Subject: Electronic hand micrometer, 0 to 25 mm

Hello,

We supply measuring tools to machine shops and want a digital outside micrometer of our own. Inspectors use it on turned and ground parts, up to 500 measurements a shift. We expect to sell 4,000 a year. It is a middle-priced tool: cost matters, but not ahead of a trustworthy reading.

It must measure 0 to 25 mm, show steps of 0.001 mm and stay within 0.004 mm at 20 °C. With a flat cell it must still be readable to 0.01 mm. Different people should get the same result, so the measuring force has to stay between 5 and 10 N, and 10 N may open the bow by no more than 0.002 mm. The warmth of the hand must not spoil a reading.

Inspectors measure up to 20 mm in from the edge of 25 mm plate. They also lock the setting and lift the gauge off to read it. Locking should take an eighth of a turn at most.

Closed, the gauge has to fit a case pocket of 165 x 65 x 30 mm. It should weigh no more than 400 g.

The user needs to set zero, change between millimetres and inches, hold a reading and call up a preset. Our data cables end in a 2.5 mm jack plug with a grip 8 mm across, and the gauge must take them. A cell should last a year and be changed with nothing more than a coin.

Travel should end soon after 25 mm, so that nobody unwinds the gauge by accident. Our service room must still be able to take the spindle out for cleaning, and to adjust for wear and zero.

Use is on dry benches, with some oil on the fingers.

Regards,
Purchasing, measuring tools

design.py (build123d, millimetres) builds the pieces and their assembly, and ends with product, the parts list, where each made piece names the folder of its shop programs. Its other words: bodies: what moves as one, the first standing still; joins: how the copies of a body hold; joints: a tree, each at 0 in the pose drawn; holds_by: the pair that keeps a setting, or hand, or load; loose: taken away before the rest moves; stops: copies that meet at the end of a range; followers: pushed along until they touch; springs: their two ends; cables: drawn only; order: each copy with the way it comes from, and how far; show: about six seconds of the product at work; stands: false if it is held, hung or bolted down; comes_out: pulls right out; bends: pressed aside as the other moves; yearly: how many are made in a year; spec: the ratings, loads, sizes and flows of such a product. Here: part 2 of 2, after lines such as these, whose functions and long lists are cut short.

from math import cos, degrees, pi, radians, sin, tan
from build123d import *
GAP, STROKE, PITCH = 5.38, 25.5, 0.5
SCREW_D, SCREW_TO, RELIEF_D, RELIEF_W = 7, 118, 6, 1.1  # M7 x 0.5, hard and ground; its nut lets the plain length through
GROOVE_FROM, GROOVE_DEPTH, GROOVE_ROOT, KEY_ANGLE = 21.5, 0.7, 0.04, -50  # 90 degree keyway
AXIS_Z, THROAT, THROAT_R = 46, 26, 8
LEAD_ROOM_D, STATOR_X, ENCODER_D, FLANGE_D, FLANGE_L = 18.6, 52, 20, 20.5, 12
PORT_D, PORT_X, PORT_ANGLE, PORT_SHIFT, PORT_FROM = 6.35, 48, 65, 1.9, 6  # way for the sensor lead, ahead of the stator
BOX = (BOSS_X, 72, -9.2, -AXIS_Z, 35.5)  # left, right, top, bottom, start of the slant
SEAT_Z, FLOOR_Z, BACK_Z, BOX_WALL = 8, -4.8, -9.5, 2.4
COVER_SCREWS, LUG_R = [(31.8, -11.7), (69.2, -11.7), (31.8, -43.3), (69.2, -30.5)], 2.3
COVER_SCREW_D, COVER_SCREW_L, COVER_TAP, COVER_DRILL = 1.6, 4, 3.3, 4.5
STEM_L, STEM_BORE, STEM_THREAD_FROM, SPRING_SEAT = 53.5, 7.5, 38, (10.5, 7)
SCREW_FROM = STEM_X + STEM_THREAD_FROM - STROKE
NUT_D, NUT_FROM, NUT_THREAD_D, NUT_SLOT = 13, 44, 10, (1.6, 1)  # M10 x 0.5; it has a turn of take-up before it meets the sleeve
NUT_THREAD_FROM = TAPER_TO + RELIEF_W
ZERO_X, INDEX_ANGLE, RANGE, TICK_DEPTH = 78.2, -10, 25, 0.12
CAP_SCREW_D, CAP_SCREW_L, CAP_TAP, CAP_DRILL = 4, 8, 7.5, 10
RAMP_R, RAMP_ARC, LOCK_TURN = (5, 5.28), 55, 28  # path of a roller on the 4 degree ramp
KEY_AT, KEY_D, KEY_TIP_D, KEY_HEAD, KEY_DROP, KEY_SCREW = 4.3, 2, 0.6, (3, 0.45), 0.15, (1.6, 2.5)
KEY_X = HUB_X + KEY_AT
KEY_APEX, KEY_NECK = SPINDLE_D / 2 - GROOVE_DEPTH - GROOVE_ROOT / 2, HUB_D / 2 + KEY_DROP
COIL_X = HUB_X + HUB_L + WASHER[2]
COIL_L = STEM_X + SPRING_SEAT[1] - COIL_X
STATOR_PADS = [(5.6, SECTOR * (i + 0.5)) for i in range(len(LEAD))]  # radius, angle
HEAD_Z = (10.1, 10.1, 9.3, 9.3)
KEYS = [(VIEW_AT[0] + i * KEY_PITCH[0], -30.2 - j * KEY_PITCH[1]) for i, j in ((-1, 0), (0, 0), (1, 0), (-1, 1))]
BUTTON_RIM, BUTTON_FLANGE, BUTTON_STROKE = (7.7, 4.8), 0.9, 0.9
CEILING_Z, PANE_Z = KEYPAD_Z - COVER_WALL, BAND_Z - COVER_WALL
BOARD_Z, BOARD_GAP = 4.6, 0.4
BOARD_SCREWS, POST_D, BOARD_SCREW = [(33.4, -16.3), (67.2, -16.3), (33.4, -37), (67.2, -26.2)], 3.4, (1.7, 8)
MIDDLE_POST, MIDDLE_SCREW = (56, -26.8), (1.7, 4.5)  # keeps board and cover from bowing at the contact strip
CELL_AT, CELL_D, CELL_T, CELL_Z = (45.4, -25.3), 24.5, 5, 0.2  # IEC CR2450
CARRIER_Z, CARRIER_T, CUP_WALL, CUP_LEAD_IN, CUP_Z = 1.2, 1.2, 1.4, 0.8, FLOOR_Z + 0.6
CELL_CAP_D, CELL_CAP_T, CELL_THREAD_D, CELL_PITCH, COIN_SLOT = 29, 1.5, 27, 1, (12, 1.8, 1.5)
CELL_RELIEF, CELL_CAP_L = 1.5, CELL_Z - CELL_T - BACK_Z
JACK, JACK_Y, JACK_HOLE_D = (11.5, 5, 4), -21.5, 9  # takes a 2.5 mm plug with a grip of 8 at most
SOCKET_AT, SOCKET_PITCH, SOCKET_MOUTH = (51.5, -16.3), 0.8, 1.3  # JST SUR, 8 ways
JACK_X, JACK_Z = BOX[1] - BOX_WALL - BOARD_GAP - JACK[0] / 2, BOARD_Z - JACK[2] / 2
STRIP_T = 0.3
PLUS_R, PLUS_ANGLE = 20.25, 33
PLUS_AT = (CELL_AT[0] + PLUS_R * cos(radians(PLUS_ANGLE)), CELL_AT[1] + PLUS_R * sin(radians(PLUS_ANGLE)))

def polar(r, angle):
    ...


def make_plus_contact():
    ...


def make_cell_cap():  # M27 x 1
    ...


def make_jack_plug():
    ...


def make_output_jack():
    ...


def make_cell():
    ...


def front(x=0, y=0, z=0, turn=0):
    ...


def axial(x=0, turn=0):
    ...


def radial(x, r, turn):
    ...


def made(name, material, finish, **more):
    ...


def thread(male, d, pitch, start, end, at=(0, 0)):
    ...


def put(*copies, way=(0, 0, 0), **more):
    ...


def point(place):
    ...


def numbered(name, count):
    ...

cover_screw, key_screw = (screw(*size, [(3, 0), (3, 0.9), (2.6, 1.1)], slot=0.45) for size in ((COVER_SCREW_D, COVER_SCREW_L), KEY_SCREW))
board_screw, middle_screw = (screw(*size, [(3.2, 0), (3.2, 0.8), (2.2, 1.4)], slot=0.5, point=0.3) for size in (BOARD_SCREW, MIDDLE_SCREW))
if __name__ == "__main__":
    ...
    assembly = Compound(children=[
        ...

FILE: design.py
        front(*PLUS_AT, BOARD_Z, PLUS_ANGLE + 180) * Rot(0, 90, 0) * Pos(Z=-STRIP_T / 2) * make_plus_contact(),  # Plus contact-1
        front(JACK_X, JACK_Y, JACK_Z) * make_output_jack(),  # Output jack-1
        front(BOX[1], JACK_Y, JACK_Z) * Rot(0, 90, 0) * make_jack_plug(),  # Jack plug-1
        front(*CELL_AT, CELL_Z) * make_cell(),  # Cell-1

        front(*CELL_AT, BACK_Z) * make_cell_cap(),  # Cell cap-1
        *[front(*at, CARRIER_Z) * Rot(180, 0, 0) * board_screw for at in BOARD_SCREWS],  # Board screw
        front(*MIDDLE_POST, BOARD_Z) * Rot(180, 0, 0) * middle_screw,  # Middle screw-1
        *[front(*at, z, turn) * cover_screw for at, z, turn in zip(COVER_SCREWS, HEAD_Z, (-20, 0, -50, 45))],  # Cover screw
    ])

STEEL, ALLOY, SATIN, DARK = "free-cutting steel 11SMnPb30", "alloy steel 42CrMo4", "satin chrome", "#2c3532 plastic"
RIGHT, LEFT, FRONT, BACK, TOP = (1, 0, 0), (-1, 0, 0), (0, -1, 0), (0, 1, 0), (0, 0, 1)

AXIS, KEY_WAY = {"at": [0, 0, AXIS_Z], "axis": RIGHT}, (0, -cos(radians(KEY_ANGLE)), -sin(radians(KEY_ANGLE)))
BUTTONS = dict(zip(("shift", "units", "hold", "zero"), ["Red button-1", *numbered("Button", 3)]))
PILLS = numbered("Carbon pill", len(KEYS))

CLOSED, OUT = -360 * GAP / PITCH, 360 * (STROKE - GAP) / PITCH

product = {
    "name": "Electronic outside micrometer 0-25 mm",
    "yearly": 4000,
    "stands": False,
    "pieces": {
        **made("Frame", ALLOY, "#1c211f paint", threads=[thread(False, CELL_THREAD_D, CELL_PITCH, BACK_Z, FLOOR_Z, CELL_AT)]),
        **made("Front pad", "ABS", "#46524f plastic"),
        **made("Back pad", "ABS", "#46524f plastic"),
        **made("Nameplate", "aluminium 5052-H32", "white paint"),
        **made("Anvil", "stainless steel 420", "stainless steel"),
        **made("Spindle", "bearing steel 100Cr6", "polished steel", threads=[thread(True, SCREW_D, PITCH, SCREW_FROM, SCREW_TO)]),
        **made("Guide bush", "phosphor bronze", "bronze"),
        **made("Stop clip", "stainless spring steel 301", "stainless steel"),
        **made("Stem", STEEL, "blackened steel", threads=[thread(False, SCREW_D, PITCH, STEM_THREAD_FROM, STEM_L), thread(True, NUT_THREAD_D, PITCH, NUT_THREAD_FROM, STEM_L)]),
        **made("Taper nut", STEEL, "blackened steel", threads=[thread(False, NUT_THREAD_D, PITCH, NUT_THREAD_FROM, STEM_L)]),
        **made("Sleeve", STEEL, SATIN),
        **made("Sleeve spring", "stainless spring steel 301", "stainless steel", flexible=True),
        **made("Thimble", STEEL, SATIN),
        **made("Friction spring", "stainless spring steel 301", "stainless steel", flexible=True),
        **made("Friction shell", STEEL, SATIN),
        **made("End cap", STEEL, "blackened steel"),
        **made("Lock ring", ALLOY, SATIN),
        **made("Split clamp", "bearing steel 100Cr6", "blackened steel"),
        **made("Rotor hub", "brass C360", "brass"),
        **made("Key", "bearing steel 100Cr6", "polished steel"),
        **made("Key spring", "stainless spring steel 301", "stainless steel", flexible=True),
        **made("Stator", "FR4", "green"),
        **made("Rotor", "FR4", "green"),
        **made("Gap washer", "PET", "white plastic"),
        **made("Preload spring", "stainless steel 304", "stainless steel"),
        **made("Cover", "ABS", DARK),
        **made("Window", "acrylic", "clear"),
        **made("Legend", "PET", "white plastic"),
        **made("Button", "ABS", "#3a4642 plastic"),
        "Red button": {"folder": "button", "material": "ABS", "finish": "#dc2820 plastic"},
        **made("Switch mat", "silicone", "grey rubber"),
        **made("Circuit board", "FR4", "green"),  # its controller is still to be programmed
        **made("Carrier", "ABS", "black plastic"),
        **made("Minus contact", "stainless steel 304", "nickel"),
        **made("Frame contact", "stainless steel 304", "nickel"),
        **made("Plus contact", "phosphor bronze", "nickel", flexible=True),
        **made("Cell cap", "ABS", DARK, threads=[thread(True, CELL_THREAD_D, CELL_PITCH, CELL_RELIEF, CELL_CAP_L)]),
        **made("Jack plug", "rubber NBR", "black rubber"),
        "Carbide tip": {"bought": "tungsten carbide disc to finish at 6.32 x 1.5, nickel-plated on the back", "material": "tungsten carbide", "finish": "#8b9090 steel", "grams": 0.7},
        "Roller": {"bought": "hardened needle roller 2 x 3", "material": "bearing steel 100Cr6", "finish": "steel"},
        "Cap screw": {"bought": f"ISO7380 M{CAP_SCREW_D}x{CAP_SCREW_L}", "finish": "blackened steel"},
        "Key screw": {"bought": "slotted cheese head screw ISO 1207 M1.6 x 2.5", "material": "steel", "finish": "blackened steel", "threads": [thread(True, KEY_SCREW[0], 0.35, 0, -KEY_SCREW[1])]},
        "Thrust washer": {"bought": "NYLON M8"},
        "Carbon pill": {"bought": "conductive carbon keypad pill 2 x 0.6", "material": "silicone", "finish": "black rubber"},
        "Cover screw": {"bought": f"slotted cheese head screw ISO 1207 M{COVER_SCREW_D} x {COVER_SCREW_L}", "material": "steel", "finish": "blackened steel", "threads": [thread(True, COVER_SCREW_D, 0.35, 0, -COVER_SCREW_L)]},
        "Board screw": {"bought": "TAPPING {}x{}".format(*BOARD_SCREW)},
        "Middle screw": {"bought": "TAPPING {}x{}".format(*MIDDLE_SCREW)},
        "Display": {"bought": "reflective LCD glass 29 x 12, 6 digits, 4 x 13 segments, 3 V", "material": "glass", "finish": "#d9dcd8 plastic", "grams": 1.7},
        "Contact strip": {"bought": "soft sponge-sided zebra connector 27 x 1.4 x 3.4", "material": "silicone", "finish": "black rubber"},
        "Output jack": {"bought": "2.5 mm stereo jack, surface mounted, 11.5 x 5 x 4", "material": "PA6", "finish": "black plastic", "grams": 0.4},
        "Cell": {"bought": "lithium coin cell CR2450 3 V", "material": "stainless steel", "finish": "stainless steel", "grams": 6.5},
    },
    "bodies": {
        "frame": ["Frame-1"],
        "spindle": ["Spindle-1", "Carbide tip-2", "Stop clip-1", "Thimble-1", "Friction spring-1", "End cap-1", "Cap screw-1"],
        "shell": ["Friction shell-1"],
        "rotor": ["Rotor hub-1", "Rotor-1", "Key spring-1", "Key screw-1", "Thrust washer-1"],
        "key": ["Key-1"],
        "ring": ["Lock ring-1", "Roller-1"],
        "sleeve": ["Sleeve-1"],
        "plug": ["Jack plug-1"],
        "cap": ["Cell cap-1"],
        **{f"{key} button": [copy] for key, copy in BUTTONS.items()},
    },
    "joins": [
        ["Anvil-1", "Frame-1", "glue"], ["Guide bush-1", "Frame-1", "press"], ["Stem-1", "Frame-1", "press"], ["Stop clip-1", "Spindle-1", "press"],
        # Tin-silver solder at 230 C leaves the steel hard; the tips are ground and lapped after it.
        ["Carbide tip-1", "Anvil-1", "solder"], ["Carbide tip-2", "Spindle-1", "solder"],
        ["Front pad-1", "Frame-1", "glue"], ["Back pad-1", "Frame-1", "glue"], ["Nameplate-1", "Front pad-1", "glue"],
        ["Stator-1", "Frame-1", "glue"], ["Rotor-1", "Rotor hub-1", "glue"], ["Window-1", "Cover-1", "glue"], ["Legend-1", "Cover-1", "glue"],
        *[[copy, "Circuit board-1", "solder"] for copy in ("Minus contact-1", "Frame contact-1", "Plus contact-1", "Output jack-1")],
        *[[copy, "Switch mat-1", "overmould"] for copy in PILLS],
    ],
    "joints": [
        # The stop clip ends the travel just past the scale. With the clip levered off, the spindle screws right out with its thimble, for cleaning and to reach the taper nut.
        {"name": "measure", "type": "screw", "on": "frame", "moves": "spindle", **AXIS, "pitch": PITCH, "range": [CLOSED, OUT]},
        # The rotor turns with the spindle, and keeps its place while the keyway slides past.
        {"name": "key", "type": "slide", "on": "spindle", "moves": "rotor", **AXIS, "range": [GAP - STROKE, GAP]},
        {"name": "ride", "type": "slide", "on": "rotor", "moves": "key", "at": point(radial(KEY_X, KEY_NECK, KEY_ANGLE)), "axis": KEY_WAY, "range": [-KEY_DROP, GROOVE_DEPTH]},
        {"name": "slip", "type": "hinge", "on": "spindle", "moves": "shell", **AXIS, "holds_by": ["Friction spring-1", "Friction shell-1"]},
        # The roller takes up the play and closes the clamp on the spindle from 22 degrees; the clamp is drawn rigid
        {"name": "lock", "type": "hinge", "on": "frame", "moves": "ring", **AXIS, "range": [0, LOCK_TURN], "holds_by": ["Roller-1", "Split clamp-1"]},
        {"name": "trim", "type": "hinge", "on": "frame", "moves": "sleeve", **AXIS, "holds_by": ["Sleeve spring-1", "Sleeve-1"]},
        # The rubber plug sticks in its hole by its ring, and is pulled out for the data cable.
        {"name": "unplug", "type": "slide", "on": "frame", "moves": "plug", "at": point(front(BOX[1], JACK_Y, JACK_Z)), "axis": RIGHT, "range": [0, 2 * BOX_WALL], "loose": True},
        {"name": "uncap", "type": "screw", "on": "frame", "moves": "cap", "at": point(front(*CELL_AT, BACK_Z)), "axis": BACK, "pitch": CELL_PITCH,
         "range": [0, 360 * CELL_CAP_L / CELL_PITCH], "comes_out": True},
        *[{"name": key, "type": "slide", "on": "frame", "moves": f"{key} button", "at": point(front(*at, CEILING_Z)), "axis": BACK, "range": [0, BUTTON_STROKE]} for key, at in zip(BUTTONS, KEYS)],
    ],
    "stops": [
        {"joint": "measure", "at": CLOSED, "between": ["Carbide tip-2", "Carbide tip-1"]},
        {"joint": "measure", "at": OUT, "between": ["Stop clip-1", "Guide bush-1"]},
        {"joint": "lock", "at": 0, "between": ["Roller-1", "Split clamp-1"]},
        {"joint": "lock", "at": LOCK_TURN, "between": ["Roller-1", "Split clamp-1"]},
        *[{"joint": key, "at": 0, "between": [copy, "Cover-1"]} for key, copy in BUTTONS.items()],
        *[{"joint": key, "at": BUTTON_STROKE, "between": [copy, "Circuit board-1"]} for key, copy in BUTTONS.items()],
    ],
    "followers": [{"joint": "key", "between": ["Rotor hub-1", "Gap washer-1"], "toward": -1}, {"joint": "ride", "between": ["Key-1", "Spindle-1"], "toward": -1}],
    "bends": [["Key spring-1", "Key-1"], *[["Switch mat-1", copy] for copy in BUTTONS.values()]],
    "springs": [{"copy": "Preload spring-1", "from": ["rotor", point(axial(COIL_X))], "to": ["frame", point(axial(COIL_X + COIL_L))]}],
    # Sensor lead, with a loop beside the cell that lets the module be lifted off and unplugged.
    "cables": [{"d": 0.4, "finish": "red plastic", "through": [
        ["frame", point(axial(STATOR_X) * Pos(polar(*pad))), LEFT],
        ["frame", point(front(PORT_X - 1.5 + 0.5 * i, -11, 2.5)), (0, 0, -1)],
        ["frame", point(front(58, -12.1 - 0.4 * i, -3.6)), RIGHT],
        ["frame", point(front(63, -12.1 - 0.4 * i, -2.2)), FRONT],
        ["frame", point(front(58, -12.1 - 0.4 * i, -0.8)), LEFT],
        ["frame", point(front(SOCKET_AT[0] + SOCKET_PITCH * (i - 3.5), SOCKET_AT[1] + SOCKET_MOUTH, BOARD_Z - 0.8)), (0, 0, -1)]]} for i, pad in enumerate(STATOR_PADS)],
    "spec": {"size": [154, None, 58], "volts": 3, "work": [{"drive": "measure", "by": "finger", "out": "key", "travel": RANGE}],
             "loads": [{"on": "Carbide tip-1", "newtons": 10, "way": LEFT}]},
    "order": [
        put("Frame"),
        put("Guide bush", way=RIGHT, travel=55),
        {"group": "lock", "steps": [put("Lock ring"), put("Split clamp", way=RIGHT), put("Roller", way=RIGHT)]}, put("@lock", way=TOP),
        {"group": "anvil", "steps": [put("Anvil"), put("Carbide tip-1", way=RIGHT)]}, put("@anvil", way=RIGHT, travel=12),
        put("Stator", way=RIGHT),
        {"group": "rotor", "steps": [put("Rotor hub"), put("Rotor", way=LEFT), put("Gap washer", way=LEFT)]},
        {"group": "screw", "steps": [
            put("Spindle"), put("Carbide tip-2", way=LEFT), put("@rotor", way=LEFT, travel=65),
            put("Key", way=KEY_WAY), put("Key spring", way=RIGHT, travel=80), put("Key screw", way=[-v for v in KEY_WAY]),
            put("Thrust washer", way=RIGHT, travel=80), put("Preload spring", way=RIGHT, travel=80), put("Stem", way=RIGHT, travel=80)]},
        # A tube over the stem presses on its flange, so the thread takes no load.
        put("@screw", way=RIGHT, travel=80),
        put("Stop clip", way=FRONT),
        put("Sleeve spring", way=FRONT), put("Sleeve", way=RIGHT, travel=65), put("Taper nut", way=RIGHT),
        put("Thimble", way=RIGHT, travel=60), put("Friction spring", way=RIGHT), put("Friction shell", way=RIGHT), put("End cap", way=RIGHT), put("Cap screw", way=RIGHT),
        {"group": "board", "steps": [put("Circuit board"), put("Output jack", "Minus contact", "Frame contact", way=BACK), put("Carrier", way=BACK), put("Plus contact", way=BACK)]},
        {"group": "mat", "steps": [put("Switch mat"), put(*PILLS, way=BACK)]},
        {"group": "module", "steps": [
            put("Cover"), put("Legend", way=FRONT), put("Window", way=BACK), put("Display", way=BACK), put(*BUTTONS.values(), way=BACK),
            put("@mat", way=BACK), put("Contact strip", way=BACK), put("@board", way=BACK), put(*numbered("Board screw", 4), "Middle screw", way=BACK)]},
        # The sensor lead is plugged in before the module goes in.
        put("@module", way=FRONT), put(*numbered("Cover screw", 4), way=FRONT),
        put("Cell", way=BACK), put("Cell cap", way=BACK), put("Jack plug", way=RIGHT, travel=10),
        put("Front pad", way=FRONT), put("Back pad", way=BACK), put("Nameplate", way=FRONT),
    ],
    "show": [
        {"move": {"measure": 4320}, "seconds": 2}, {"move": {"measure": CLOSED}, "seconds": 2.5}, {"move": {"slip": -180}, "seconds": 0.6},
        {"move": {"zero": BUTTON_STROKE}, "seconds": 0.3}, {"move": {"zero": 0}, "seconds": 0.3},
        {"move": {"measure": 0}, "seconds": 1}, {"move": {"lock": LOCK_TURN}, "seconds": 0.5},
    ],
}
